**Kick-off: air-driven welding-wire cutter on its own cradle**

Our robot cells clean the torch nozzle at a station beside the robot. The wire must also be trimmed there, so that every weld starts with the same stick-out. We need a pneumatic wire cutter on a cradle that bolts to that station. Plan for 1,200 a year.

**Work**
- Cut steel welding wire up to 1.6 mm, on shop air of 0.55 to 0.7 MPa.
- Accept the wire anywhere in a window 7 mm by 15 mm.
- Close, cut and reopen within 1 s; up to one cut a minute, two shifts.
- Open by itself if the signal or the air is lost. The cell is fenced, and its stop circuit drops both.
- Let a fitter fire it by hand without the robot.

**Surroundings**
- Weld spatter and grit. Edges must be renewable with the cutter on the station, and a jammed offcut reachable without dismantling.
- The robot's tool point is checked here against a fixed reference, which must not hurt anyone between checks.

**Interfaces**
- Station: M6 holes in two rows 107.6 mm apart. Each row has a rear hole and one 102 mm ahead of it. The near row has another 121 mm behind its rear hole.
- Station well: 80 mm wide, midway between the rows, starting 15 mm ahead of the rear pair and running past the front pair. The cradle must not cover it, and offcuts must fall into it. From 90 mm ahead of the rear pair, nothing may stand over it.
- Air: one 1/4 inch tube.
- Signal: one 24 V DC output, 0.25 A at most, M12 A-coded, pin 4 positive and pin 3 at 0 V. The plug sits at the near side.

**Limits**
- 290 x 150 x 130 mm without the lead.
- 3.6 kg, so that one person can hold it in place while screwing it down.

**Design reasoning**

Distances run forward from the cylinder's front face, which is also the block's rear face. Heights in the cutter are from the block's underside.

### What the wire and the air line settle

1. **Cutting force.** A 1.6 mm wire has 2.01 mm² of section. At 600 to 700 MPa in shear it needs 1,200 to 1,400 N. The worst case is that wire at 0.55 MPa.

2. **A straight shear, not a pivoted jaw.** A 2:1 jaw would let a 50 mm cylinder do the work, but with twice the stroke, and the gap between the edges would hang on the side play of one pin. A slide keeps that gap between long guide faces. I take the slide and drive it directly.

3. **A 63 mm bore.** Its area is 3,117 mm². At 0.55 MPa it gives 1,714 N, less 105 N of return spring: 1,609 N. A 50 mm bore gives 1,080 N before its spring and fails. At 0.7 MPa the net thrust is about 2,070 N, which sizes the structure.

4. **Air out, spring back.** A double-acting cylinder would stay shut on the wire if the air failed. A single-acting one opens with 70 to 105 N. A normally closed 3/2 valve feeds it and vents it when the signal drops. Its 4 W coil draws 4/24 = 0.17 A. Its override button would open it without the signal, and is covered for the reason in item 8.

### Two edges that pass and never touch

5. **Opening and stroke.** The edges stand 7.9 mm apart at rest. A 10 mm stroke carries them 2.1 mm past each other.

6. **Inserts.** Both are the same bought carbide square, 19.05 x 6.35 mm, with 16.6 mm of straight edge between its corner radii. The fixed one cuts with its lower edges and the moving one with its upper edges. Four turns and a change of seat therefore use eight edges. One screw holds each from above, set 0.1 mm off the insert's hole so that it pulls the insert against its shoulder.

7. **The gap.** The edges pass 0.08 mm apart, or 0.04 mm with the slide lifted against its keepers. Tipped nose-up at full stroke, it leaves 0.08 - 0.04 x 35/25 = 0.024 mm. Half a shim step can take 0.0125 mm of that, so the play's tolerance has to be set from the rest. Holding the gap through block, slide and insert by tolerance alone would make every piece a gauge. A shim of 0.25 to 0.35 mm, in steps of 0.025 mm, takes up the variation.

8. **Room for the offcut.** The fixed insert overhangs its anvil by 4.45 mm. At full stroke 2.35 mm remains between moving insert and anvil, more than the wire's 1.6 mm, but the front pad's squeeze of 1.1 mm cuts it to 1.25 mm. The anvil must go back by 0.6 mm, which also covers the coupler's lash, up to 0.2 mm when worn. A slot below drops the offcut into the well, and a window in the near side reaches it if it jams. At rest this room is 7.9 + 4.45 = 12.35 mm, enough for a finger, and a fitter pressing the override button would have a hand free to put there. So an aluminium cover, 1.5 mm thick, closes that button off. Its two feet stand in the coil's screw pockets, under the heads of the M3 x 40 coil screws, and it comes off only with a key. Hand firing belongs at a push-button outside the fence, live only with the gate shut. The model doesn't have it, so that need is missed. The buyer has to say which 24 V line goes dead with the gate open, and the push-button's wiring must keep that line from feeding back into the robot's output.

### Keeping the cutting force out of the cradle

9. **A closed loop.** Thrust runs through rod, slide and inserts into the block, and back through the cylinder bolts. The cradle carries only weight. The edges meet 1 mm below the rod's axis, so a cut barely tips the slide.

10. **Block.** Pre-hardened 42CrMo4, 83 x 76.2 x 44.8 mm. Beside the offcut slot about 790 mm² of section remains. Direct pull there is 2,070/790 = 2.6 MPa; the offset of the force adds bending, still only tens of MPa.

11. **Slide and keepers.** The slide runs with 0.04 mm of play in width and height. A wire 7.5 mm off centre turns it with 1,400 x 7.5 = 10.5 N·m. At full stroke 25 mm of it is still guided, so each end of the flanks takes about 420 N. Those flanks and the sole are hardened and ground. A nipple in the near side greases both flanks.

12. **Two cylinder bolts.** The block is far lower than the cylinder's upper holes; reaching them, 71 mm up, would take a wall well above its own 44.8 mm. The two lower M8 bolts sit 30 mm under the thrust and 8.5 mm above the cylinder's lower edge. If the joint tips about that edge, each sees 2,070 x 38.5/8.5/2 = 4.7 kN, or 128 MPa on 36.6 mm². The face really bears a little higher, which raises this, so preload and bolt fatigue have to be worked out before the joint is tested.

13. **Alignment.** Bolts in 9 mm holes could let the cylinder shift 0.5 mm. Two sleeves in its counterbores hold it to 0.1 mm. A headed coupler in a T-slot floats at least 0.3 mm sideways, so rod bush and slide do not fight.

### A cradle round the well

14. **Aluminium plate.** It is 7.94 mm thick and weighs about 0.37 kg. Steel would weigh 1.08 kg and bring the unit to 3.9 kg, over the limit. The fork leaves the well open, and the block reaches over it. A notch in the near edge takes the plug.

15. **Valve behind the cylinder.** This keeps the hose short and the height down. The hose is jacketed and the inlet elbow flame-resistant against spatter.

16. **Reference point.** A stainless pointer stands on the block's front strip. A cap on a bead chain covers its tip between checks.

### Making 1,200 a year

- Block, slide, keepers and plate are milled. Their working faces need cutting anyway, and this volume does not repay casting tools.
- One cutter finishes anvil, keeper seat and channel in one set-up, because their heights set the edge gap.
- Keepers are hardened to 48 HRC and ground underneath.
- Pointer, cap, sleeves and coupler are turned; the button cover is milled; the shim is laser-cut.
- Cylinder, valve, inserts, fittings, hose, chain, nipple and plug are bought. Eight identical M6 x 16 countersunk screws hold block, keepers and inserts.

### Building it up, and getting back in

1. Press the sleeves into the block; screw the block to the plate from below.
2. Fit coupler, breather and elbow to the cylinder; push it onto the sleeves and bolt it.
3. Lower the slide over the coupler, gauge the lash along the rod at 0.05 to 0.15 mm, and screw down the keepers.
4. Pick the shim; fit both inserts, then nipple, pointer, cap and chain.
5. Change the valve's two coil screws for the M3 x 40 ones, with the button cover under their heads. Fit the valve with its fittings, then hose and plug. Grease, leak-test and cut a test wire.

Inserts and slide come out from above. The valve must come off before the cylinder bolts can be reached.

### Checked against the brief

| Target | Verdict |
|---|---|
| 1.6 mm wire at 0.55 MPa | 1,609 N against 1,400 N, before seal friction and some 2 x 420 x 0.15 = 126 N at the flanks with the wire off centre; to be tested, and an 80 mm bore needed if it falls short |
| Window 7 x 15 mm | Met: 7.9 x 16.6 mm |
| Cycle within 1 s | To be tested; about 0.1 s forward at an assumed 100 mm/s |
| Duty, spatter and grit | Edge and guide life to be tested |
| Opens on lost signal or air | Spring gives 70 N at its weakest; to be tested with a dirty slide |
| Fired by hand | Missed: the override button is covered for safety, and the push-button outside the fence is still to be worked out, as in item 8 |
| Edges renewable, jams reachable | Met: one screw from above frees each insert; side window 16.5 x 25 mm |
| Safe reference point | Met with the cap on |
| Station holes, well | Met: holes 107.6, 102 and 121 mm apart; fork opening 86.6 mm wide from 12.5 mm ahead of the rear pair, block ends 75 mm ahead of it |
| Air and signal | Met: 1/4 inch tube, 0.17 A, M12 at the near side, pin 4 positive, pin 3 at 0 V |
| 290 x 150 x 130 mm | Met: about 254 x 131 x 115 mm |
| 3.6 kg | Met by estimate, 3.2 kg; to be weighed |
| 1,200 a year | Processes suit it; not costed |

**Weak spots, still open**
- The slide crosses the coupler's lash whenever the piston stops. I estimate a blow of up to 8 kN, still to be tested. That is 160 MPa in the 8 mm neck; its fatigue life and that of the slide's lips must be calculated first. The coupler is renewed when the lash reaches 0.2 mm.
- When a thick wire parts, the front pad may squeeze by an estimated 1.1 mm. An offcut could be nipped for an instant, until the anvil is cut back as in item 8.
- Each new moving insert needs its shim picked again.
- Only the two low bolts hold the cylinder, so its thrust pries the joint open at the top. Unless preload holds it shut, the block needs a wall up to the upper bolts.
- No sensor confirms the cut.
- The block hangs on two screws in one line, so a torch crash on its front end loads them through a long lever, about 9:1. They can't be sized until the buyer gives the robot's crash force.

design.py (build123d, millimetres) builds the pieces and their assembly, and ends with product, the parts list, where each made piece names the folder of its shop programs. Its other words: bodies: what moves as one, the first standing still; joins: how the copies of a body hold; joints: a tree, each at 0 in the pose drawn; stops: copies that meet at the end of a range; followers: pushed along until they touch; springs: their two ends; cables: drawn only; order: each copy with the way it comes from, and how far; show: about six seconds of the product at work; stands: false if it is held, hung or bolted down; mounted: what a wall, door or bench holds; part_of: the larger machine; yearly: how many are made in a year; spec: the ratings, loads, sizes and flows of such a product; drives: what moves each axis; tools: tool points with their payload; tolerances: datums, sizes and fits that matter, by piece. Part 1 of 2:

FILE: design.py
"""Pneumatic welding-wire cutter on its cradle plate. Millimetres and degrees.

x runs along the piston rod toward the valve, from the cylinder's front face; z = 0 is the plate's underside.
"""
import math

from build123d import *


# Threads: (major diameter, pitch, tap drill)
M3, M4, M5, M6 = (3, 0.5, 2.5), (4, 0.7, 3.3), (5, 0.8, 4.2), (6, 1, 5)
M8, M10, M12_FINE = (8, 1.25, 6.8), (10, 1.5, 8.5), (12, 1, 11)
# ASME B1.20.1 pipe threads, all of them on bought parts; the 1:16 taper is drawn plain at the pipe's diameter
NPT_1_8, NPT_1_4 = (10.29, 0.941, 8.6), (13.72, 1.411, 11.1)
M3_CLEAR, M4_CLEAR, M6_CLEAR, M8_CLEAR = 3.4, 4.5, 6.6, 9
CSK_D = 13.44  # head of ISO 10642 M6
DRILL_POINT = 118

# Cradle plate
PLATE_T, PLATE_HALF, PLATE_EDGE, PLATE_R = 7.94, 60.7, 0.6, 6.5
FORK_TIP_X, FORK_ROOT_X, FORK_HALF, FORK_TIP_R, FORK_NOSE_R = -134.5, -20.5, 43.3, 8, 3
REBATE_W, REBATE_DEPTH = 4.7, 4
NOTCH_X, NOTCH_Y = (28.5, 76.5), -43
TAIL_X, TAIL_ANGLE = 107.3, 13
STATION_Y, TIP_HOLE_X, ROOT_HOLE_X, TAIL_HOLE_X = 53.8, -110, -8, 113
TIP_HOLE_D, STATION_CBORE_D, STATION_CBORE_DEPTH = 6.4, 11.1, 5
TIP_HOLES = [(TIP_HOLE_X, -STATION_Y), (TIP_HOLE_X, STATION_Y)]
STATION_HOLES = [(ROOT_HOLE_X, -STATION_Y), (TAIL_HOLE_X, -STATION_Y), (ROOT_HOLE_X, STATION_Y)]
BLOCK_SCREWS = [(-8.5, -16), (-8.5, 16)]
HEAD_RELIEF_D, HEAD_RELIEF_DEPTH = 7, 2.2  # for the screw heads under the valve

# Inserts
INSERT_W, INSERT_T, INSERT_R = 19.05, 6.35, 1.2
INSERT_LAND, INSERT_RELIEF = 0.5, 6  # flanks relieved behind both edges
DRAW_IN, HEAD_SINK = 0.1, 0.3  # each screw stands nearer the shoulder than its insert's hole and pulls the insert against it
GUIDE_PLAY, SHEAR_PLAY = 0.04, 0.04  # the edges pass 0.08 apart, and 0.04 with the slide lifted against its keepers
SHIM_T, SHIM_GAP, SHIM_R = 0.3, 0.1, 1  # under the moving insert; picked from 0.25 to 0.35, in steps of 0.025, to set that 0.04

# Cutter block; heights are from its underside
BLOCK_L, BLOCK_W, BLOCK_H, BLOCK_EDGE = 83, 76.2, 44.8, 0.3
AXIS_H, SHEAR_H = 41, 40
SHOULDER_X, ANVIL_X = -74, -59.4
KEEPER_L, KEEPER_W, KEEPER_T, KEEPER_PITCH, KEEPER_SCREW_Y = 47, 25.1, 6.35, 31.75, 26
KEEPER_SEAT_H = SHEAR_H - INSERT_T - SHIM_T - SHEAR_PLAY
KEEPER_Y = (BLOCK_W - KEEPER_W) / 2
KEEPER_SCREWS = [(-KEEPER_L / 2 + i * KEEPER_PITCH / 2, j * KEEPER_SCREW_Y) for j in (-1, 1) for i in (-1, 1)]
CHANNEL_W, CHANNEL_FLOOR = 38.1, 21
CHANNEL_LEAD_IN = 0.5
WINDOW_X, WINDOW_FLOOR, WINDOW_DEPTH, WINDOW_R = -63.5, 8, 25.4, 4.1
DROP_R = 4.2  # the offcut falls through a slot from the anvil to the keepers, and from the window to the far wall
DROP_Y = (WINDOW_DEPTH - BLOCK_W / 2 - DROP_R, CHANNEL_W / 2 + CHANNEL_LEAD_IN)
ANVIL_RELIEF_W, ANVIL_RELIEF_DEPTH = 2.381, 0.5  # clears the fixed insert's rear edge
NIPPLE_X, NIPPLE_H, GREASE_D = -KEEPER_L / 2, 28, 4
CSK_SCREW_L = 16
M6_HOLE, BOLT_HOLE, NIPPLE_HOLE, POINTER_HOLE = (12, 14.5), (12.5, 16), (7, 9), (10, 12)  # thread and drill depth

# Two sleeves round the bolts locate the cylinder by its front counterbores
LOCATOR_D, LOCATOR_L, LOCATOR_PRESS, LOCATOR_BORE, LOCATOR_LEAD_IN = 11, 4, 0.04, 8.5, 0.3
LOCATOR_HEAD_L, LOCATOR_PLAY, LOCATOR_NOSE, LOCATOR_SEAT_DEPTH = 5, 0.2, 0.8, 4.5

# Slide
STROKE = 10
SLIDE_REAR_X, SLIDE_L, LUG_L, LUG_W, LUG_TOP, SLIDE_CORNER = -12, 34.5, 16, 25.4, 52.5, 2
SLIDE_W, SLIDE_T, SLIDE_H = CHANNEL_W - GUIDE_PLAY, KEEPER_SEAT_H - CHANNEL_FLOOR - GUIDE_PLAY, LUG_TOP - CHANNEL_FLOOR
SLIDE_AXIS = AXIS_H - CHANNEL_FLOOR
TEE_NECK_W, TEE_LIP, TEE_W, TEE_DEPTH = 10.2, 5, 20, 11.8  # T-slot for the coupler, open downward
TEE_H, TEE_R = SLIDE_AXIS + 7.5, 0.762  # its head is a round-ended pocket, so the lips have no sharp root
SOLE_CHAMFER = 0.8  # leads the slide over the coupler and into the channel, and clears the channel's corners
LUG_RELIEF_W, LUG_RELIEF_DEPTH, LUG_RELIEF_R = 4.763, 0.8, 0.762  # for the grinding wheel and the moving insert's rear edge
GREASE_GROOVE_W, GREASE_GROOVE_DEPTH, GREASE_GROOVE_L, GREASE_CROSS_X = 4.763, 0.6, 14, -15
FIXED_INSERT_X, MOVING_INSERT_X = SHOULDER_X + INSERT_W / 2, -LUG_L - INSERT_W / 2
FIXED_SCREW_X, MOVING_SCREW_X = FIXED_INSERT_X - DRAW_IN, MOVING_INSERT_X + DRAW_IN

# Cylinder, bought whole: the 63 mm compact series, through-hole mounting
BORE, CYL_L, CYL_SQUARE, CYL_FLAT, BOLT_PITCH = 63, 66, 77, 69, 60
LOBE_FOOT, LOBE_SHOULDER, LOBE_BLEND = 22, 26.7, 3
STRIP_HALF, STRIP_H = 7, 0.8
RIDGE_TOP, RIDGE_W, RIDGE_FOOT_W, RIDGE_R = 45.5, 18.6, 20.4, 0.6
SWITCH_D, SWITCH_MOUTH, SWITCH_OUT, SWITCH_ALONG = 4.2, 3.1, 32.2, 19
CBORE_D, CBORE_DEPTH, CBORE_EDGE, BOLT_L = 14, 10.5, 0.3, 70
DISH_D, DISH_DEPTH, DISH_RIM_D, DISH_RIM_DEPTH = 60.5, 2, 67.5, 0.3
FRONT_PORT_X, REAR_PORT_X, CYL_PORT = 15, 55.5, (10, 11)  # 1/4 NPT: thread and drill depth
BORE_END, SEAT_D, SEAT_END, BORE_LEAD_IN = 60, 64, 12.5, 1.9  # a 15 degree cone leads the piston's seal from the seat into the bore
AIRWAY_D, FRONT_AIRWAY_X, REAR_AIRWAY_X = 3.5, 17.5, 58
RING_X, RING_T, RING_GROOVE_W, RING_GROOVE_D = 4.5, 2, 2.15, 67  # DIN 472, 64 mm bore
BOLTS = [(j * BOLT_PITCH / 2, k * BOLT_PITCH / 2) for k in (-1, 1) for j in (-1, 1)]
AXIS_Z = PLATE_T + AXIS_H

# The cylinder's piston and pads
BUMPER_D, BUMPER_T = 41, 6  # 90 Shore A urethane, backed all over: the ram's 3.3 J when a 1.6 mm wire parts squeeze it by 1.1 mm
REAR_BUMPER_D, REAR_BUMPER_T = 35, 3
PISTON_D, PISTON_L, PISTON_HEEL_D, PISTON_HEEL_L, PISTON_PILOT_D, PISTON_PILOT_L = 62.6, 20, 56, 2, 20, 2.2
PISTON_X = BORE_END - REAR_BUMPER_T - PISTON_L
SPRING_POCKET_D, SPRING_POCKET_DEPTH, PISTON_HOLE = 53, 3, (15.3, 17.6)
BAND_GROOVE, MAGNET_GROOVE, SEAL_GROOVE = (59, 1.5, 5), (54, 8, 3), (55, 12.3, 4.4)  # diameter, start, width
SEATED_LIP, RUNNING_LIP = 0.4, 0.1  # how far a U-cup's lips are spread into groove and running face

# Rod and coupler
ROD_D, ROD_PLAY, ROD_TIP_X, ROD_FLATS, ROD_FLAT_L, ROD_TURN = 20, 0.06, -8.5, 17, 8, -55
ROD_L = PISTON_X + SPRING_POCKET_DEPTH - ROD_TIP_X
ROD_STUD_L, ROD_HOLE, M10_RELIEF_D, M10_RELIEF_W = 13, (17, 20), 7.8, 2.5
COUPLER_D, COUPLER_FLATS, COUPLER_T = 16, 14, ROD_TIP_X - SLIDE_REAR_X
COUPLER_LASH = 0.1  # along the rod, gauged to 0.05 to 0.15; the slide crosses it each time the piston stops
COUPLER_STUD_L, COUPLER_NECK_D, COUPLER_NECK_L, COUPLER_HEAD_D, COUPLER_HEAD_L = 14, 8, TEE_LIP + COUPLER_LASH, 13.5, 6
COUPLER_LEAD_IN, COUPLER_ROOT_R = 0.4, 0.8  # on both flanks of the neck

# The cylinder's collar, bush and return spring
COLLAR_X, COLLAR_D, COLLAR_NOSE_D, COLLAR_BOSS_D, COLLAR_BORE = 0.5, SEAT_D - 0.1, 35, 44, 20.6
COLLAR_FLANGE = (RING_X + RING_T - COLLAR_X, SEAT_END - COLLAR_X)  # the spring holds it on the ring; it can go 0.3 deeper while the ring is fitted
COLLAR_L = PISTON_X + SPRING_POCKET_DEPTH - BUMPER_T - STROKE - COLLAR_X
COLLAR_GROOVE, ROD_SEAL_GROOVE = (60.8, 7.6, 2.8), (27, 2.5, 4.4)  # diameter, start, width
BUSH_D, BUSH_L, BUSH_BORE = 24, 15, ROD_D + 0.02
SPRING_D, SPRING_WIRE = 52, 3  # 2 active coils, 47.5 free, 3.5 N/mm: 70 N at rest, 105 N at full stroke
SPRING_FITTED = PISTON_X + SPRING_POCKET_DEPTH - SEAT_END

# Valve, bought whole with its coil and foot bracket; sizes are from the middle of its body's underside
BRACKET_T, BRACKET_L, BRACKET_W, BRACKET_R, EAR_R = 1.52, 32.6, 35.4, 3, 4.8
EARS = [(16, -12.9), (-16, 12.9)]
VALVE_X, VALVE_Y, VALVE_Z = 88, -8.8, PLATE_T + BRACKET_T
VALVE_L, VALVE_W, VALVE_H, VALVE_R = 24.5, 31, 24, 1.5
PAD_T, PAD_Y, PAD_BLEND, PAD_SLOPE = 2.5, -7.2, 3.3, 30
PAD_RIM, PAD_FOOT, MARK_W, FIELD_DEPTH = 3, 1.5, 4, 0.3  # the pad's sunk field, and a sunk square beside the exhaust and the outlet
EXHAUST_MARK, OUTLET_MARK = (-4, 8), (-7, -7.5)  # from the port's middle
COIL_SCREWS = [(8.3, -10.9), (-8.3, 10.9)]
FOOT_SCREWS = [(8, -11.5), (-8, 11.5)]  # next to the bracket's ears
M3_HOLE, VALVE_PORT = (8, 9.5), (6.5, 7.1)  # thread and drill depth; the ports are 1/8 NPT
SUPPLY_H, OUTLET_H, EXHAUST_H = 15.6, 12.5, 10.8
SUPPLY_WAY, OUTLET_WAY, EXHAUST_WAY = (3, 18.4), (3, 12.7), (3, 8)  # diameter and height of the airways

# The valve's poppet and solenoid
COIL_STROKE, LASH, LIFT = 0.8, 0.15, 0.5  # the poppet's lift leaves the armature 0.15 spare at each end
SEAT_BORE, WELL_FLOOR, CHAMBER_FLOOR = 6, 2, 10.5
DISC_D, DISC_T, DISC_CORE_D, DISC_CORE_T = 8.6, 3, 7.4, 1.6  # rubber moulded onto the poppet's flange and ground to +-0.03
SEAT_LAND, SEAT_H, SEAT_BITE = 0.1, 0.3, 0.05  # each seat is a raised rim that sinks into the disc
LOWER_SEAT = CHAMBER_FLOOR + SEAT_H
UPPER_SEAT = LOWER_SEAT + DISC_T + LIFT - 2 * SEAT_BITE
DISC_Z = UPPER_SEAT + SEAT_BITE - DISC_T
SLEEVE_D, SLEEVE_PLAY, SLEEVE_FLANGE_D, SLEEVE_FLANGE_T, SLEEVE_HOLE_D = 13, 0.06, 15, 1, 2.5
SLEEVE_GROOVES, GALLERY, INNER_GALLERY = [(11.4, 15, 1.4), (11.4, 21, 1.4)], (10.4, 17.1, 2.7), (7.4, 17, 2.8)  # diameter, start, width
POPPET_TOP, POPPET_LAND, POPPET_NECK_D, POPPET_COLLAR_D, POPPET_COLLAR_T = VALVE_H - LASH, 20.7, 3.2, 4.4, 0.8
POPPET_PLAY, POPPET_NOSE_L, POPPET_GROOVE = 0.08, 4, (4.16, 21.5, 1.4)  # its greased O-ring is squeezed 8% and drags 1.4 to 2.8 N at 6 bar
POPPET_SPRING_D, POPPET_SPRING_WIRE = 4.4, 0.5  # 7 active coils, 12.6 free, 1.3 N/mm: 5.5 N shut, 6.1 N open
POPPET_SPRING_FITTED = DISC_Z - POPPET_COLLAR_T - WELL_FLOOR
CORE_D, CORE_L, CORE_FLANGE_D, CORE_FLANGE_T, CORE_BORE = 10, 12, 18, 1.5, 3.3
ARMATURE_D, ARMATURE_L, PUSH_PIN_D, STEM_D, STEM_L = 9.9, 14, 3, 4, 4.5
ARMATURE_Z = VALVE_H + CORE_L + COIL_STROKE
WINDING_D, WINDING_BORE, WINDING_Z, YOKE_D, YOKE_T = 20, 12, (4.5, 23.5), 23, 1.2

# Coil; heights are from its underside, but BUTTON_Z is from the underside of the valve's body
COIL_H, COIL_CROWN, COIL_TOP_L, COIL_TOP_W, COIL_POCKET_R = 32.7, 4.2, 21.2, 29.2, 3.3
OUTLET_BOX_L, OUTLET_BOX_T, OUTLET_BOX_H, GROMMET_H, GROMMET_D, GROMMET_L = 19.5, 3, 16, 25.5, 12.5, 6
BUTTON_D, BUTTON_T, BUTTON_WELL_D, BUTTON_WELL_DEPTH, BUTTON_Z, BUTTON_HOLE = 11.4, 3, 13, 4.4, 53.3, 2
COIL_SCREW_L = 40
COVER_L, COVER_W, COVER_R, COVER_T, COVER_GAP, COVER_FOOT_D = 24, 29, 3, 1.5, 0.5, 6  # keeps fingers off the override button
PLAQUE, PLAQUE_Y, PANEL = (7.5, 3.2), 11, (14, 19)  # sunk fields on its top and its front

# Fittings and hose: 1/4 inch tube in a spatter jacket
TUBE_D, TUBE_BORE, JACKET_D, TUBE_GRIP = 6.35, 4.2, 8.4, 11
ELBOW_D, ELBOW_STEM_D, ELBOW_RISE, ELBOW_REACH, ELBOW_SOCKET_D = 13.4, 10.2, 8.3, 14, 8.4
INLET_RISE, INLET_REACH, RELEASE_D, RELEASE_OUT = 11.8, 17.2, 12.4, 2.3
CYL_STUD_H, VALVE_STUD_H, CYL_ENGAGED, VALVE_ENGAGED, GASKET_T, GASKET_D, VALVE_STUD_NECK = 6, 6.8, 7.5, 5.5, 1.3, 15.6, 3.2
ELBOW_FOOT_D, ELBOW_FOOT_T = 11, 1.2
CYL_ELBOW_SWING, VALVE_ELBOW_SWING = -7, 56
HOSE_BOW, HOSE_LEADS = [(92, -5, 90), (96, -26, 97)], (56, 22)

# Teach pointer, cap and chain
POINTER_X, POINTER_Y = (SHOULDER_X - BLOCK_L) / 2, 28.6
POINTER_D, POINTER_BODY_H, POINTER_FLATS, POINTER_FLAT_H, POINTER_H, POINTER_TIP_D = 9.4, 11, 8, 6, 25.6, 0.4
POINTER_NECK_D, POINTER_NECK_L, POINTER_CONE_L, POINTER_STUD_L, POINTER_RELIEF = 6.2, 2, 6.6, 8, (3.7, 1.6)
CAP_D, CAP_L, CAP_KNURL, CAP_HOLE, CAP_PIN_D, CAP_PIN_L = 12.4, 16.5, (1.5, 12.5), (8, 13.3), 4, 1.2
CAP_HEAD_D, CAP_HEAD_T, CAP_DIMPLE, CAP_Y, CAP_LEAN = 6.6, 0.6, 0.5, 16.5, 44
KNURL_TEETH, KNURL_ROWS, KNURL_DEPTH = 18, 9, 0.2
EYE_D, EYE_T, EYE_CUP_D, EYE_NECK_W, BEAD_D, LINK_D = 10, 0.8, (4.4, 7.6), 3, 3.6, 0.9
BEADS = [(-84.7, 26, 62.8), (-85, 23, 59.6), (-85, 20.5, 56), (-85, 18.2, 52.3), (-85, 15.5, 48.9), (-85, 11.5, 47.1),
         (-85, 7.3, 48.2), (-85, 4.3, 51.4), (-85, 5.6, 55.6), (-81.6, 9.6, 59.3)]

# Lead and M12 plug (IEC 61076-2-101, A-coded)
PLUG_AT, PLUG_LEAN, PLUG_SWING = (39.4, -55.5, 1.7), (9, -4), -23
PLUG_D, PLUG_BODY_H, PLUG_ARM_D, PLUG_ARM_H, PLUG_ARM_L, GLAND_L = 18.6, 21, 14, 9.5, 19.5, 6.5
PLUG_NUT_D, PLUG_THREAD_TOP, PLUG_TOP, PLUG_PIN_CIRCLE, PLUG_PIN_Z = 20, 36, 37.8, 5, 17
LEAD_D, CORE_WIRE_D = 6.6, 1.5
LEAD_LOOP = [(87, -80, 7), (101, -82, 4), (117, -76, 4), (137, -56, 6), (153, -32, 7), (161, -4, 4),
             (157, 19, 9), (141, 33, 22), (120, 40, 30), (101, 38, 39), (91, 29, 52)]

FOOT = (Align.CENTER, Align.CENTER, Align.MIN)
HEAD = (Align.CENTER, Align.CENTER, Align.MAX)


def half_section(points):
    """A closed (radius, z) outline, to revolve about Z."""
    with BuildSketch(Plane.XZ) as sketch:
        Polygon(*points, align=None)
    return sketch.sketch


def rounded_outline(corners, plane=Plane.XY):
    """A polygon of (x, y, corner radius)."""
    with BuildSketch(plane) as sketch:
        Polygon(*[c[:2] for c in corners], align=None)
        for x, y, radius in corners:
            if radius:
                fillet(sketch.vertices().sort_by_distance((x, y, 0))[0], radius)
    return sketch.sketch


def groove_section(groove, open_d):
    """A groove of (diameter, start, width) that opens at open_d."""
    d, z, w = groove
    return half_section([(d / 2, z), (open_d / 2, z), (open_d / 2, z + w), (d / 2, z + w)])


def point_depth(d):
    return d / 2 / math.tan(math.radians(DRILL_POINT / 2))


def tapped_hole(thread, depths, flat=False):
    """A blind tapped hole from z = 0 down, with its lead-in."""
    (d, _, drill), (tapped, drilled) = thread, depths
    with BuildPart() as hole:
        revolve(half_section([(0, 0), (d / 2 + 0.2, 0), (d / 2, -0.2), (d / 2, -tapped), (drill / 2, -tapped), (drill / 2, -drilled),
                              (0, -drilled - (0 if flat else point_depth(drill)))]), Axis.Z)
    return hole.part


def plain_hole(d, depth, lead_in):
    """A flat-bottomed hole from z = 0 down, with its chamfer."""
    with BuildPart() as hole:
        revolve(half_section([(0, 0), (d / 2 + lead_in, 0), (d / 2, -lead_in), (d / 2, -depth), (0, -depth)]), Axis.Z)
    return hole.part


def ring(outer, inner, length, z=0):
    with BuildPart() as part:
        with BuildSketch(Plane.XY.offset(z)):
            Circle(outer / 2)
            Circle(inner / 2, mode=Mode.SUBTRACT)
        extrude(amount=length)
    return part.part


def hexagon(flats, z0, z1):
    """A hexagon with both ends chamfered."""
    r = flats / math.sqrt(3)
    with BuildPart() as part:
        with BuildSketch(Plane.XY.offset(z0)):
            RegularPolygon(r, 6)
        extrude(amount=z1 - z0)
        revolve(half_section([(0, z0), (flats / 2 - 0.1, z0), (r + 0.1, z0 + 0.8), (r + 0.1, z1 - 0.8), (flats / 2 - 0.1, z1), (0, z1)]),
                Axis.Z, mode=Mode.INTERSECT)
    return part.part


# ---------------------------------------------------------------- cradle and cutter

def plate_outline():
    tail = PLATE_HALF * math.tan(math.radians(TAIL_ANGLE))
    return rounded_outline([
        (FORK_TIP_X, -PLATE_HALF, FORK_TIP_R), (NOTCH_X[0], -PLATE_HALF, PLATE_R), (NOTCH_X[0], NOTCH_Y, PLATE_R),
        (NOTCH_X[1], NOTCH_Y, PLATE_R), (NOTCH_X[1], -PLATE_HALF, PLATE_R), (TAIL_X + tail, -PLATE_HALF, PLATE_R),
        (TAIL_X - tail, PLATE_HALF, PLATE_R), (FORK_TIP_X, PLATE_HALF, FORK_TIP_R), (FORK_TIP_X, FORK_HALF, FORK_NOSE_R),
        (FORK_ROOT_X, FORK_HALF, PLATE_R), (FORK_ROOT_X, -FORK_HALF, PLATE_R), (FORK_TIP_X, -FORK_HALF, FORK_NOSE_R)])


def rebate_outline():
    half, root, out = FORK_HALF + REBATE_W, FORK_ROOT_X + REBATE_W, FORK_TIP_X - 20
    return rounded_outline([(out, -half, 0), (root, -half, PLATE_R + REBATE_W), (root, half, PLATE_R + REBATE_W), (out, half, 0)])


def under_valve(points):
    return [(VALVE_X + x, VALVE_Y + y) for x, y in points]


def make_cradle_plate():
    with BuildPart() as part:
        extrude(plate_outline(), PLATE_T)
        chamfer(part.edges().group_by(Axis.Z)[-1], PLATE_EDGE)
        with BuildSketch(Plane.XY.offset(PLATE_T)):
            add(rebate_outline())
        extrude(amount=-REBATE_DEPTH, mode=Mode.SUBTRACT)
        with Locations((0, 0, PLATE_T)):
            with Locations(*TIP_HOLES):
                Hole(TIP_HOLE_D / 2)
            with Locations(*STATION_HOLES):  # for M6 cap screws into the cleaning station
                CounterBoreHole(M6_CLEAR / 2, STATION_CBORE_D / 2, STATION_CBORE_DEPTH)
            with Locations(*under_valve(EARS)):
                Hole(M4[0] / 2)
            with Locations(*under_valve(FOOT_SCREWS)):
                Cylinder(HEAD_RELIEF_D / 2, HEAD_RELIEF_DEPTH, align=HEAD, mode=Mode.SUBTRACT)
        with Locations(*[Location((x, y, 0), (180, 0, 0)) for x, y in BLOCK_SCREWS]):
            CounterSinkHole(M6_CLEAR / 2, CSK_D / 2, counter_sink_angle=90)
    return part.part


WINDOW_CORNERS = [(WINDOW_X, WINDOW_FLOOR, WINDOW_R), (-KEEPER_L, WINDOW_FLOOR, WINDOW_R), (-KEEPER_L, KEEPER_SEAT_H, 0),
                  (WINDOW_X, KEEPER_SEAT_H, WINDOW_R)]
DROP_CORNERS = [(x, DROP_Y[k], DROP_R) for x, k in ((ANVIL_X, 0), (-KEEPER_L, 0), (-KEEPER_L, 1), (ANVIL_X, 1))]
ANVIL_RELIEF_X = SHOULDER_X + ANVIL_RELIEF_W / 2


def make_cutter_block():
    half, mouth = CHANNEL_W / 2, KEEPER_SEAT_H - CHANNEL_LEAD_IN
    with BuildPart() as part:
        with BuildSketch(Plane.XZ):
            Polygon((-BLOCK_L, 0), (0, 0), (0, KEEPER_SEAT_H), (ANVIL_X, KEEPER_SEAT_H), (ANVIL_X, SHEAR_H), (SHOULDER_X, SHEAR_H),
                    (SHOULDER_X, BLOCK_H), (-BLOCK_L, BLOCK_H), align=None)
        extrude(amount=BLOCK_W / 2, both=True)
        with BuildSketch(Plane.YZ):
            Polygon((-half, CHANNEL_FLOOR), (half, CHANNEL_FLOOR), (half, mouth), (half + CHANNEL_LEAD_IN, KEEPER_SEAT_H),
                    (-half - CHANNEL_LEAD_IN, KEEPER_SEAT_H), (-half, mouth), align=None)
        extrude(amount=-KEEPER_L - DROP_R, mode=Mode.SUBTRACT)
        extrude(rounded_outline(WINDOW_CORNERS, Plane.XZ.offset(BLOCK_W / 2)), WINDOW_DEPTH, dir=(0, 1, 0), mode=Mode.SUBTRACT)
        extrude(rounded_outline(DROP_CORNERS), KEEPER_SEAT_H, mode=Mode.SUBTRACT)
        with BuildSketch(Plane.XY.offset(SHEAR_H)):
            with Locations((ANVIL_RELIEF_X, 0)):
                SlotCenterToCenter(INSERT_W, ANVIL_RELIEF_W, rotation=90)
        extrude(amount=-ANVIL_RELIEF_DEPTH, mode=Mode.SUBTRACT)
        with Locations(*[(x, y, KEEPER_SEAT_H) for x, y in KEEPER_SCREWS], (FIXED_SCREW_X, 0, SHEAR_H),
                       *[Location((x, y, 0), (180, 0, 0)) for x, y in BLOCK_SCREWS]):
            add(tapped_hole(M6, M6_HOLE), mode=Mode.SUBTRACT)
        with Locations(*[Location((0, y, AXIS_H + z), (0, 90, 0)) for y, z in BOLTS[:2]]):
            add(plain_hole(LOCATOR_D, LOCATOR_SEAT_DEPTH, LOCATOR_LEAD_IN), mode=Mode.SUBTRACT)
            with Locations((0, 0, -LOCATOR_SEAT_DEPTH)):
                add(tapped_hole(M8, BOLT_HOLE), mode=Mode.SUBTRACT)
        with Locations((POINTER_X, POINTER_Y, BLOCK_H)):
            add(tapped_hole(M5, POINTER_HOLE), mode=Mode.SUBTRACT)
        with Locations(Location((NIPPLE_X, -BLOCK_W / 2, NIPPLE_H), (90, 0, 0))):
            add(tapped_hole(M6, NIPPLE_HOLE), mode=Mode.SUBTRACT)
            Cylinder(GREASE_D / 2, BLOCK_W / 2, align=HEAD, mode=Mode.SUBTRACT)
    return part.part


LOCATOR_R, LOCATOR_HEAD_R = (LOCATOR_D + LOCATOR_PRESS) / 2, (CBORE_D - LOCATOR_PLAY) / 2
LOCATOR_SHANK = [(LOCATOR_R - LOCATOR_LEAD_IN, -LOCATOR_L), (LOCATOR_R, 2 * LOCATOR_LEAD_IN - LOCATOR_L), (LOCATOR_R, 0), (LOCATOR_HEAD_R, 0)]
LOCATOR_HEAD = [(LOCATOR_HEAD_R, LOCATOR_HEAD_L - LOCATOR_NOSE), (LOCATOR_HEAD_R - LOCATOR_NOSE, LOCATOR_HEAD_L)]


def make_locating_sleeve():
    """Its shank is pressed into the block up to the shoulder, at z = 0; a cylinder bolt passes through."""
    r = LOCATOR_BORE / 2
    with BuildPart() as part:
        revolve(half_section([(r, -LOCATOR_L), *LOCATOR_SHANK, *LOCATOR_HEAD, (r + LOCATOR_LEAD_IN, LOCATOR_HEAD_L),
                              (r, LOCATOR_HEAD_L - LOCATOR_LEAD_IN)]), Axis.Z)
    return part.part


def shim_outline():
    rear, front = -LUG_L - SHIM_GAP - MOVING_SCREW_X, -SLIDE_L - MOVING_SCREW_X
    return rounded_outline([(x, j * INSERT_W / 2, SHIM_R) for x, j in ((rear, -1), (front, -1), (front, 1), (rear, 1))])


def make_insert_shim():
    """The screw locates it and the slide's lug keeps it square."""
    with BuildPart() as part:
        extrude(shim_outline(), SHIM_T)
        Hole(M6_CLEAR / 2)
    return part.part


def make_keeper():
    with BuildPart() as part:
        Box(KEEPER_L, KEEPER_W, KEEPER_T, align=FOOT)
        chamfer(part.edges().group_by(Axis.Z)[-1], BLOCK_EDGE)
        with Locations((0, KEEPER_SCREW_Y - KEEPER_Y, KEEPER_T)):
            with GridLocations(KEEPER_PITCH, 0, 2, 1):
                CounterSinkHole(M6_CLEAR / 2, CSK_D / 2, counter_sink_angle=90)
    return part.part


SLIDE_CORNERS = [(0, -SLIDE_W / 2, 0), (0, SLIDE_W / 2, 0), (-SLIDE_L, SLIDE_W / 2, SLIDE_CORNER), (-SLIDE_L, -SLIDE_W / 2, SLIDE_CORNER)]
SLIDE_GREASE = (NIPPLE_X - SLIDE_REAR_X, NIPPLE_H - CHANNEL_FLOOR)


def tee_pocket():
    with BuildSketch() as sketch:
        with Locations((-(TEE_LIP + TEE_DEPTH) / 2, 0)):
            SlotOverall(TEE_W, TEE_DEPTH - TEE_LIP, rotation=90)
    return sketch.sketch


def make_slide():
    """Its origin is the middle of the rear lower edge."""
    with BuildPart() as part:
        extrude(rounded_outline(SLIDE_CORNERS), SLIDE_T)
        Box(LUG_L, LUG_W, SLIDE_H, align=(Align.MAX, Align.CENTER, Align.MIN))
        chamfer(part.edges().group_by(Axis.Z)[-1], BLOCK_EDGE)
        extrude(tee_pocket(), TEE_H, mode=Mode.SUBTRACT)
        fillet(part.edges().filter_by_position(Axis.Z, TEE_H - TEE_R, TEE_H + TEE_R), TEE_R)
        with BuildSketch(Plane.YZ):
            SlotCenterToCenter(2 * SLIDE_AXIS, TEE_NECK_W, rotation=90)
        extrude(amount=-TEE_LIP, mode=Mode.SUBTRACT)
        chamfer(part.edges().group_by(Axis.Z)[0], SOLE_CHAMFER)
        floor, front = SLIDE_T - LUG_RELIEF_DEPTH, -LUG_L - LUG_RELIEF_W
        relief = [(front, floor, LUG_RELIEF_R), (-LUG_L, floor, LUG_RELIEF_R), (-LUG_L, SLIDE_T, 0), (front, SLIDE_T, 0)]
        extrude(rounded_outline(relief, Plane.XZ), SLIDE_W, both=True, mode=Mode.SUBTRACT)
        with Locations((MOVING_SCREW_X, 0, SLIDE_T)):
            Hole(M6[0] / 2)
        with BuildSketch(Plane.XZ):  # grease crosses to the far flank
            with Locations((GREASE_CROSS_X, SLIDE_GREASE[1])):
                Circle(GREASE_D / 2)
        extrude(amount=SLIDE_W, both=True, mode=Mode.SUBTRACT)
        with BuildSketch(Plane.XZ.offset(SLIDE_W / 2), Plane.XZ.offset(GREASE_GROOVE_DEPTH - SLIDE_W / 2)):
            with Locations(SLIDE_GREASE):
                SlotCenterToCenter(GREASE_GROOVE_L, GREASE_GROOVE_W)
        extrude(amount=-GREASE_GROOVE_DEPTH, mode=Mode.SUBTRACT)
    return part.part


def make_insert():
    waist = (INSERT_T / 2 - INSERT_LAND) * math.tan(math.radians(INSERT_RELIEF))
    with BuildPart() as part:
        for z, inset in ((0, 0), (INSERT_LAND, 0), (INSERT_T / 2, waist), (INSERT_T - INSERT_LAND, 0), (INSERT_T, 0)):
            with BuildSketch(Plane.XY.offset(z)):
                RectangleRounded(INSERT_W - 2 * inset, INSERT_W - 2 * inset, INSERT_R - inset)
        loft(ruled=True)
        with Locations((0, 0, INSERT_T)):
            CounterSinkHole(M6_CLEAR / 2, CSK_D / 2 + HEAD_SINK, counter_sink_angle=90)
    return part.part


def make_grease_nipple():
    """DIN 71412 A, M6 x 1."""
    with BuildPart() as part:
        revolve(half_section([(0, -5.5), (2.5, -5.5), (3, -5), (3, 0), (3, 3), (2.3, 4), (2.3, 5.3), (3.25, 6.3), (3.25, 7.3), (2, 9.7), (0, 9.7)]), Axis.Z)
        add(hexagon(7, 0, 3))
        Hole(0.9)
    return part.part


# ---------------------------------------------------------------- cylinder

def cylinder_profile():
    """The extruded section, seen along the rod."""
    flat, lobe = CYL_FLAT / 2, CYL_SQUARE / 2
    quarter = [(flat, LOBE_FOOT, 0), (lobe, LOBE_SHOULDER, LOBE_BLEND), (lobe, lobe, lobe - BOLT_PITCH / 2), (LOBE_SHOULDER, lobe, LOBE_BLEND), (LOBE_FOOT, flat, 0)]
    corners = []
    for _ in range(4):
        corners += quarter
        quarter = [(-y, x, r) for x, y, r in quarter]
    with BuildSketch() as sketch:
        add(rounded_outline(corners))
        Rectangle(CYL_FLAT + 2 * STRIP_H, 2 * STRIP_HALF)
        Rectangle(2 * STRIP_HALF, CYL_FLAT + 2 * STRIP_H)
        add(rounded_outline([(-RIDGE_FOOT_W / 2, flat, 0), (RIDGE_FOOT_W / 2, flat, 0), (RIDGE_W / 2, RIDGE_TOP, RIDGE_R), (-RIDGE_W / 2, RIDGE_TOP, RIDGE_R)]))
        with PolarLocations(SWITCH_OUT, 4):  # grooves for 4 mm round position switches
            with Locations((0, -SWITCH_ALONG), (0, SWITCH_ALONG)):
                Circle(SWITCH_D / 2, mode=Mode.SUBTRACT)
                Rectangle(SWITCH_D, SWITCH_MOUTH, align=(Align.MIN, Align.CENTER), mode=Mode.SUBTRACT)
        with Locations(*BOLTS):
            Circle(M8_CLEAR / 2, mode=Mode.SUBTRACT)
    return sketch.sketch


BARREL = [(SEAT_D / 2 + 0.5, 0), (SEAT_D / 2, 1.4), (SEAT_D / 2, SEAT_END), (BORE / 2, SEAT_END + BORE_LEAD_IN), (BORE / 2, BORE_END)]
DISH = [(DISH_RIM_D / 2, CYL_L), (DISH_RIM_D / 2 - DISH_RIM_DEPTH, CYL_L - DISH_RIM_DEPTH), (DISH_D / 2, CYL_L - DISH_RIM_DEPTH), (DISH_D / 2, CYL_L - DISH_DEPTH)]
RING_GROOVE = [(BORE / 2, RING_X), (RING_GROOVE_D / 2, RING_X), (RING_GROOVE_D / 2, RING_X + RING_GROOVE_W),
               (SEAT_D / 2 + 0.3, RING_X + RING_GROOVE_W), (BORE / 2, RING_X + RING_GROOVE_W + 1.4)]  # the seals slide over its chamfered rear edge


def make_cylinder_body():
    """Its axis is Z from the front face; the port ridge points to +Y."""
    with BuildPart() as part:
        extrude(cylinder_profile(), CYL_L)
        revolve(half_section([(0, 0), *BARREL, (0, BORE_END)]), Axis.Z, mode=Mode.SUBTRACT)
        revolve(half_section(RING_GROOVE), Axis.Z, mode=Mode.SUBTRACT)
        revolve(half_section([(0, CYL_L), *DISH, (0, CYL_L - DISH_DEPTH)]), Axis.Z, mode=Mode.SUBTRACT)
        with Locations(*[Location((x, y, z), (turn, 0, 0)) for x, y in BOLTS for z, turn in ((0, 180), (CYL_L, 0))]):
            add(plain_hole(CBORE_D, CBORE_DEPTH, CBORE_EDGE), mode=Mode.SUBTRACT)
        with Locations(*[Location((0, RIDGE_TOP, z), (-90, 0, 0)) for z in (FRONT_PORT_X, REAR_PORT_X)]):
            add(tapped_hole(NPT_1_4, CYL_PORT, flat=True), mode=Mode.SUBTRACT)
        with Locations(*[Location((0, RIDGE_TOP - CYL_PORT[1], z), (-90, 0, 0)) for z in (FRONT_AIRWAY_X, REAR_AIRWAY_X)]):
            Cylinder(AIRWAY_D / 2, CYL_PORT[1], align=HEAD, mode=Mode.SUBTRACT)
    return part.part


PISTON_SKIRT = [(PISTON_D / 2 - 0.4, 0), (PISTON_D / 2, 0.4), (PISTON_D / 2, PISTON_L - PISTON_HEEL_L - 0.4)]
PISTON_HEEL = [(PISTON_D / 2 - 0.4, PISTON_L - PISTON_HEEL_L), (PISTON_HEEL_D / 2, PISTON_L - PISTON_HEEL_L), (PISTON_HEEL_D / 2, PISTON_L),
               (PISTON_PILOT_D / 2, PISTON_L), (PISTON_PILOT_D / 2, PISTON_L + PISTON_PILOT_L - 0.3), (PISTON_PILOT_D / 2 - 0.3, PISTON_L + PISTON_PILOT_L)]


def make_piston():
    with BuildPart() as part:
        revolve(half_section([(0, 0), *PISTON_SKIRT, *PISTON_HEEL, (0, PISTON_L + PISTON_PILOT_L)]), Axis.Z)
        Cylinder(SPRING_POCKET_D / 2, SPRING_POCKET_DEPTH, align=FOOT, mode=Mode.SUBTRACT)
        for groove in (BAND_GROOVE, MAGNET_GROOVE, SEAL_GROOVE):
            revolve(groove_section(groove, BORE), Axis.Z, mode=Mode.SUBTRACT)
        with Locations(Location((0, 0, SPRING_POCKET_DEPTH), (180, 0, 0))):
            add(tapped_hole(M10, PISTON_HOLE, flat=True), mode=Mode.SUBTRACT)
    return part.part


ROD_R = (ROD_D - ROD_PLAY) / 2
ROD_SHANK = [(ROD_R - 0.8, 0), (ROD_R, 1.4), (ROD_R, ROD_L - 0.4), (ROD_R - 0.4, ROD_L)]
ROD_STUD = [(M10[0] / 2, ROD_L), (M10[0] / 2, ROD_L + ROD_STUD_L - 1), (M10[0] / 2 - 1, ROD_L + ROD_STUD_L)]
ROD_RELIEF = (M10_RELIEF_D, ROD_L, M10_RELIEF_W)


def make_piston_rod():
    with BuildPart() as part:
        revolve(half_section([(0, 0), *ROD_SHANK, *ROD_STUD, (0, ROD_L + ROD_STUD_L)]), Axis.Z)
        revolve(groove_section(ROD_RELIEF, ROD_D), Axis.Z, mode=Mode.SUBTRACT)
        with Locations(Location((0, 0, 0), (180, 0, 0))):
            add(tapped_hole(M10, ROD_HOLE), mode=Mode.SUBTRACT)
        with PolarLocations(ROD_FLATS / 2, 2):
            Box(ROD_D, ROD_D, ROD_FLAT_L, align=(Align.MIN, Align.CENTER, Align.MIN), mode=Mode.SUBTRACT)
    return part.part


COUPLER_TIP = -COUPLER_T - COUPLER_NECK_L - COUPLER_HEAD_L
COUPLER_HEAD = [(COUPLER_HEAD_D / 2 - 0.5, COUPLER_TIP), (COUPLER_HEAD_D / 2, COUPLER_TIP + 0.5), (COUPLER_HEAD_D / 2, -COUPLER_T)]
COUPLER_NECK_EDGES = [(COUPLER_HEAD_D / 2, -COUPLER_T - COUPLER_NECK_L), (COUPLER_D / 2, -COUPLER_T)]
COUPLER_STUD = [(COUPLER_D / 2, -COUPLER_T), (COUPLER_D / 2, -0.3), (COUPLER_D / 2 - 0.3, 0), (M10[0] / 2, 0), (M10[0] / 2, COUPLER_STUD_L - 1), (M10[0] / 2 - 1, COUPLER_STUD_L)]
COUPLER_GROOVES = [(M10_RELIEF_D, 0, M10_RELIEF_W), (COUPLER_NECK_D, -COUPLER_T - COUPLER_NECK_L, COUPLER_NECK_L)]


def make_rod_coupler():
    rims = [Vector(r, 0, z) for r, z in COUPLER_NECK_EDGES]
    roots = [Vector(COUPLER_NECK_D / 2, 0, rim.Z) for rim in rims]
    with BuildPart() as part:
        revolve(half_section([(0, COUPLER_TIP), *COUPLER_HEAD, *COUPLER_STUD, (0, COUPLER_STUD_L)]), Axis.Z)
        for groove in COUPLER_GROOVES:
            revolve(groove_section(groove, ROD_D), Axis.Z, mode=Mode.SUBTRACT)
        chamfer([part.edges().filter_by(GeomType.CIRCLE).sort_by_distance(rim)[0] for rim in rims], COUPLER_LEAD_IN)
        fillet([part.edges().filter_by(GeomType.CIRCLE).sort_by_distance(root)[0] for root in roots], COUPLER_ROOT_R)
        with PolarLocations(COUPLER_FLATS / 2, 2):
            Box(ROD_D, ROD_D, COUPLER_T, align=(Align.MIN, Align.CENTER, Align.MAX), mode=Mode.SUBTRACT)
    return part.part


COLLAR_NOSE = [(COLLAR_NOSE_D / 2 - 0.5, 0), (COLLAR_NOSE_D / 2, 0.5), (COLLAR_NOSE_D / 2, COLLAR_FLANGE[0]), (COLLAR_D / 2 - 0.3, COLLAR_FLANGE[0])]
COLLAR_BACK = [(COLLAR_D / 2, COLLAR_FLANGE[0] + 0.3), (COLLAR_D / 2, COLLAR_FLANGE[1] - 0.1), (COLLAR_D / 2 - 0.1, COLLAR_FLANGE[1]),
               (COLLAR_BOSS_D / 2, COLLAR_FLANGE[1]), (COLLAR_BOSS_D / 2, COLLAR_L - 1), (COLLAR_BOSS_D / 2 - 1, COLLAR_L)]
COLLAR_INSIDE = [(BUSH_D / 2, COLLAR_L), (BUSH_D / 2, COLLAR_L - BUSH_L), (COLLAR_BORE / 2, COLLAR_L - BUSH_L), (COLLAR_BORE / 2, 0)]


def make_collar():
    with BuildPart() as part:
        revolve(half_section([*COLLAR_NOSE, *COLLAR_BACK, *COLLAR_INSIDE]), Axis.Z)
        revolve(groove_section(COLLAR_GROOVE, SEAT_D), Axis.Z, mode=Mode.SUBTRACT)
        revolve(groove_section(ROD_SEAL_GROOVE, ROD_D), Axis.Z, mode=Mode.SUBTRACT)
    return part.part


def make_rod_bush():
    return ring(BUSH_D, BUSH_BORE, BUSH_L)


def make_return_spring():
    """The room that its coils take when fitted."""
    return ring(SPRING_D, SPRING_D - 2 * SPRING_WIRE, SPRING_FITTED)


def make_bumper():
    return ring(BUMPER_D, ROD_D - ROD_PLAY, BUMPER_T)


def make_rear_bumper():
    return ring(REAR_BUMPER_D, PISTON_PILOT_D, REAR_BUMPER_T)


def make_cup_seal(inner, outer, inner_lip, outer_lip, height=4):
    """A U-cup with its lips toward +z; the air's pressure spreads them further."""
    a, b = inner / 2, outer / 2
    with BuildPart() as part:
        revolve(half_section([(a + 0.2, 0), (b - 0.2, 0), (b + outer_lip, height - 0.6), (b - 0.7, height), ((a + b) / 2 + 0.3, height / 2),
                              ((a + b) / 2 - 0.3, height / 2), (a + 0.7, height), (a - inner_lip, height - 0.6)]), Axis.Z)
    return part.part


def make_wear_band():
    with BuildPart() as part:
        add(ring(BORE - 0.06, BAND_GROOVE[0], BAND_GROOVE[2] - 0.2, 0.1))
        Box(BORE, 1.5, 3 * BAND_GROOVE[2], align=(Align.MIN, Align.CENTER, Align.CENTER), mode=Mode.SUBTRACT)
    return part.part


def make_magnet_ring():
    """Split, to spring over the piston's skirt."""
    with BuildPart() as part:
        add(ring(PISTON_D - 0.6, MAGNET_GROOVE[0], MAGNET_GROOVE[2] - 0.1, 0.05))
        Box(BORE, 0.5, 3 * MAGNET_GROOVE[2], align=(Align.MAX, Align.CENTER, Align.CENTER), mode=Mode.SUBTRACT)
    return part.part


def make_retaining_ring():
    with BuildPart() as part:
        with BuildSketch():
            Circle(RING_GROOVE_D / 2)
            with Locations((0, 1.2)):
                Circle(RING_GROOVE_D / 2 - 4.3, mode=Mode.SUBTRACT)
            with Locations((-7, 27.8), (7, 27.8)):
                Circle(3.6)
                Circle(1.25, mode=Mode.SUBTRACT)
            Rectangle(7.4, RING_GROOVE_D, align=(Align.CENTER, Align.MIN), mode=Mode.SUBTRACT)
        extrude(amount=RING_T)
    return part.part


def make_o_ring(bore, cord):
    with BuildPart() as part:
        Torus((bore + cord) / 2, cord / 2)
    return part.part


# ---------------------------------------------------------------- valve

def bracket_outline():
    x, y, ear, neck = BRACKET_L / 2, BRACKET_W / 2, EARS[0][0] + EAR_R, EARS[0][1] + EAR_R
    half = [(ear, -y, EAR_R - 0.1), (ear, neck, EAR_R - 0.5), (x, neck, 0), (x, y, BRACKET_R)]
    return rounded_outline(half + [(-u, -v, r) for u, v, r in half])


def make_valve_bracket():
    with BuildPart() as part:
        extrude(bracket_outline(), BRACKET_T)
        with Locations(*EARS):
            Hole(M4_CLEAR / 2)
        with Locations(*FOOT_SCREWS):
            Hole(M3_CLEAR / 2)
    return part.part


PAD_X, SEAT_RIM_D = VALVE_L / 2 + PAD_T, SEAT_BORE + 2 * SEAT_LAND
VALVE_CORNERS = [(-VALVE_L / 2, -VALVE_W / 2, VALVE_R), (VALVE_L / 2, -VALVE_W / 2, VALVE_R), (VALVE_L / 2, PAD_Y - PAD_T, PAD_BLEND), (PAD_X, PAD_Y, 0),
                 (PAD_X, VALVE_W / 2, VALVE_R), (-VALVE_L / 2, VALVE_W / 2, VALVE_R)]
# Each port: the way it faces, its face's distance from the bore, its height and its airway
VALVE_PORTS = {"supply": ((0, 1, 0), VALVE_W / 2, SUPPLY_H, SUPPLY_WAY), "outlet": ((0, -1, 0), VALVE_W / 2, OUTLET_H, OUTLET_WAY),
               "exhaust": ((1, 0, 0), PAD_X, EXHAUST_H, EXHAUST_WAY)}


def port_plane(name, height=None):
    way, out, centre, _ = VALVE_PORTS[name]
    return Plane(Vector(way) * out + Vector(0, 0, height or centre), x_dir=Vector(0, 0, 1).cross(Vector(way)), z_dir=way)


def make_valve_body():
    drop = math.tan(math.radians(PAD_SLOPE))
    with BuildPart() as part:
        extrude(rounded_outline(VALVE_CORNERS), VALVE_H)
        with BuildSketch(Plane.XZ):
            Polygon((VALVE_L / 2, VALVE_H), (PAD_X + 1, VALVE_H - (PAD_T + 1) * drop), (PAD_X + 1, VALVE_H), align=None)
        extrude(amount=VALVE_W, both=True, mode=Mode.SUBTRACT)
        step = VALVE_H - SLEEVE_FLANGE_T
        revolve(half_section([(0, WELL_FLOOR), (SEAT_BORE / 2, WELL_FLOOR), (SEAT_BORE / 2, LOWER_SEAT), (SEAT_RIM_D / 2, LOWER_SEAT),
                              (SEAT_RIM_D / 2 + SEAT_H, CHAMBER_FLOOR), (SLEEVE_D / 2, CHAMBER_FLOOR), (SLEEVE_D / 2, step - 0.3), (SLEEVE_D / 2 + 0.3, step),
                              (SLEEVE_FLANGE_D / 2 + 0.25, step), (SLEEVE_FLANGE_D / 2 + 0.25, VALVE_H), (0, VALVE_H)]), Axis.Z, mode=Mode.SUBTRACT)
        with BuildSketch(Plane.YZ.offset(PAD_X)):
            with Locations((PAD_Y - PAD_T, PAD_FOOT)):
                Rectangle(VALVE_W / 2 - PAD_RIM - PAD_Y + PAD_T, VALVE_H - PAD_RIM - PAD_FOOT, align=Align.MIN)
        extrude(amount=-FIELD_DEPTH, mode=Mode.SUBTRACT)
        for face, mark in ((port_plane("exhaust").offset(-FIELD_DEPTH), EXHAUST_MARK), (port_plane("outlet"), OUTLET_MARK)):
            with Locations(face.location * Location(mark)):
                Box(MARK_W, MARK_W, FIELD_DEPTH, align=HEAD, mode=Mode.SUBTRACT)
        for name, (_, out, _, (way_d, way_h)) in VALVE_PORTS.items():
            with Locations(port_plane(name)):
                add(tapped_hole(NPT_1_8, VALVE_PORT, flat=True), mode=Mode.SUBTRACT)
            with Locations(port_plane(name, way_h)):  # the outlet's passes 0.4 above the exhaust seat
                Cylinder(way_d / 2, out, align=HEAD, mode=Mode.SUBTRACT)
        with Locations(*[(x, y, VALVE_H) for x, y in COIL_SCREWS], *[Location((x, y, 0), (180, 0, 0)) for x, y in FOOT_SCREWS]):
            add(tapped_hole(M3, M3_HOLE), mode=Mode.SUBTRACT)
    return part.part


SLEEVE_R = (SLEEVE_D - SLEEVE_PLAY) / 2
SLEEVE_FACE, SLEEVE_LEAD_IN = UPPER_SEAT + SEAT_H, 0.3
SLEEVE_OUTSIDE = [(SEAT_RIM_D / 2, UPPER_SEAT), (SEAT_RIM_D / 2 + SEAT_H, SLEEVE_FACE), (SLEEVE_R - 0.2, SLEEVE_FACE), (SLEEVE_R, SLEEVE_FACE + 0.2),
                  (SLEEVE_R, VALVE_H - SLEEVE_FLANGE_T), (SLEEVE_FLANGE_D / 2, VALVE_H - SLEEVE_FLANGE_T), (SLEEVE_FLANGE_D / 2, VALVE_H)]

def make_seat_sleeve():
    """Its lower rim is the supply seat; air comes in by the gallery and the cross hole."""
    with BuildPart() as part:
        revolve(half_section([(SEAT_BORE / 2, UPPER_SEAT), *SLEEVE_OUTSIDE, (SEAT_BORE / 2 + SLEEVE_LEAD_IN, VALVE_H),
                              (SEAT_BORE / 2, VALVE_H - SLEEVE_LEAD_IN)]), Axis.Z)
        for groove in (*SLEEVE_GROOVES, GALLERY):
            revolve(groove_section(groove, SLEEVE_D), Axis.Z, mode=Mode.SUBTRACT)
        revolve(groove_section(INNER_GALLERY, SEAT_BORE - 1), Axis.Z, mode=Mode.SUBTRACT)  # keeps the cross hole's burr out of the guide
        with Locations((0, 0, SUPPLY_WAY[1])):
            Cylinder(SLEEVE_HOLE_D / 2, SLEEVE_FLANGE_D, rotation=(90, 0, 0), mode=Mode.SUBTRACT)
    return part.part


POPPET_R, POPPET_NECK_Z = (SEAT_BORE - POPPET_PLAY) / 2, DISC_Z + DISC_T + POPPET_COLLAR_T
POPPET_TIP = DISC_Z - POPPET_COLLAR_T - POPPET_NOSE_L
DISC_CORE_Z = DISC_Z + (DISC_T - DISC_CORE_T) / 2


def make_poppet():
    """Its land is as wide as both seats, so the air's pressure cancels; its flange backs the rubber under them."""
    with BuildPart() as part:
        for d, bottom, top in ((POPPET_NECK_D, POPPET_TIP, POPPET_LAND), (POPPET_COLLAR_D, DISC_Z - POPPET_COLLAR_T, POPPET_NECK_Z),
                               (DISC_CORE_D, DISC_CORE_Z, DISC_CORE_Z + DISC_CORE_T), (2 * POPPET_R, POPPET_LAND, POPPET_TOP)):
            with Locations((0, 0, bottom)):
                Cylinder(d / 2, top - bottom, align=FOOT)
        chamfer(part.edges().group_by(Axis.Z)[-1], 0.3)
        revolve(groove_section(POPPET_GROOVE, SLEEVE_D), Axis.Z, mode=Mode.SUBTRACT)
    return part.part


def make_poppet_disc():
    with BuildPart() as part:
        add(ring(DISC_D, POPPET_COLLAR_D, DISC_T))
        with Locations((0, 0, DISC_T / 2)):
            Cylinder(DISC_CORE_D / 2, DISC_CORE_T, mode=Mode.SUBTRACT)
    return part.part


def make_poppet_spring():
    """The room that its coils take when fitted."""
    return ring(POPPET_SPRING_D, POPPET_SPRING_D - 2 * POPPET_SPRING_WIRE, POPPET_SPRING_FITTED)


CORE_OUTSIDE = [(CORE_FLANGE_D / 2, 0), (CORE_FLANGE_D / 2, CORE_FLANGE_T), (CORE_D / 2, CORE_FLANGE_T), (CORE_D / 2, CORE_L - 0.4), (CORE_D / 2 - 0.4, CORE_L)]


def make_fixed_core():
    with BuildPart() as part:
        revolve(half_section([(CORE_BORE / 2, 0), *CORE_OUTSIDE, (CORE_BORE / 2, CORE_L)]), Axis.Z)
    return part.part


PUSH_PIN_L, STEM_R = CORE_L + COIL_STROKE, STEM_D / 2
ARMATURE_PIN = [(PUSH_PIN_D / 2 - 0.3, -PUSH_PIN_L), (PUSH_PIN_D / 2, 0.3 - PUSH_PIN_L), (PUSH_PIN_D / 2, 0), (ARMATURE_D / 2 - 0.3, 0),
                (ARMATURE_D / 2, 0.3), (ARMATURE_D / 2, ARMATURE_L - 0.3)]
ARMATURE_STEM = [(ARMATURE_D / 2 - 0.3, ARMATURE_L), (STEM_R, ARMATURE_L), (STEM_R, ARMATURE_L + STEM_L - 0.3), (STEM_R - 0.3, ARMATURE_L + STEM_L)]


def make_armature():
    with BuildPart() as part:
        revolve(half_section([(0, -PUSH_PIN_L), *ARMATURE_PIN, *ARMATURE_STEM, (0, ARMATURE_L + STEM_L)]), Axis.Z)
    return part.part


def make_override_button():
    with BuildPart() as part:
        Cylinder(BUTTON_D / 2, BUTTON_T, align=FOOT)
        chamfer(part.edges().group_by(Axis.Z)[-1], 0.3)
        Cylinder(STEM_D / 2, BUTTON_HOLE, align=FOOT, mode=Mode.SUBTRACT)
    return part.part


def make_button_cover():
    """Its feet stand in the coil's pockets, under the heads of the coil screws."""
    foot = COIL_CROWN + COVER_GAP
    with BuildPart() as part:
        with BuildSketch(Plane.XY.offset(foot)):
            RectangleRounded(COVER_L, COVER_W, COVER_R)
        extrude(amount=COVER_T)
        chamfer(part.edges().group_by(Axis.Z)[-1], BLOCK_EDGE)
        with Locations(*COIL_SCREWS):
            Cylinder(COVER_FOOT_D / 2, foot, align=FOOT)
            Cylinder(M3_CLEAR / 2, foot + COVER_T, align=FOOT, mode=Mode.SUBTRACT)
    return part.part


def make_coil_winding():
    return ring(WINDING_D, WINDING_BORE, WINDING_Z[1] - WINDING_Z[0], WINDING_Z[0])


def make_coil_yoke():
    """The iron path round the winding, with a window for the leads."""
    top = ARMATURE_Z + ARMATURE_L - VALVE_H - 1
    with BuildPart() as part:
        add(ring(YOKE_D, CORE_D + 0.1, top - CORE_FLANGE_T, CORE_FLANGE_T))
        add(ring(YOKE_D - 2 * YOKE_T, CORE_D, top - CORE_FLANGE_T - 2 * YOKE_T, CORE_FLANGE_T + YOKE_T), mode=Mode.SUBTRACT)
        with Locations((0, YOKE_D / 2, WINDING_Z[1] - 2)):
            Box(8, 6, 5, mode=Mode.SUBTRACT)
    return part.part


OUTLET_Y = VALVE_W / 2 + OUTLET_BOX_T
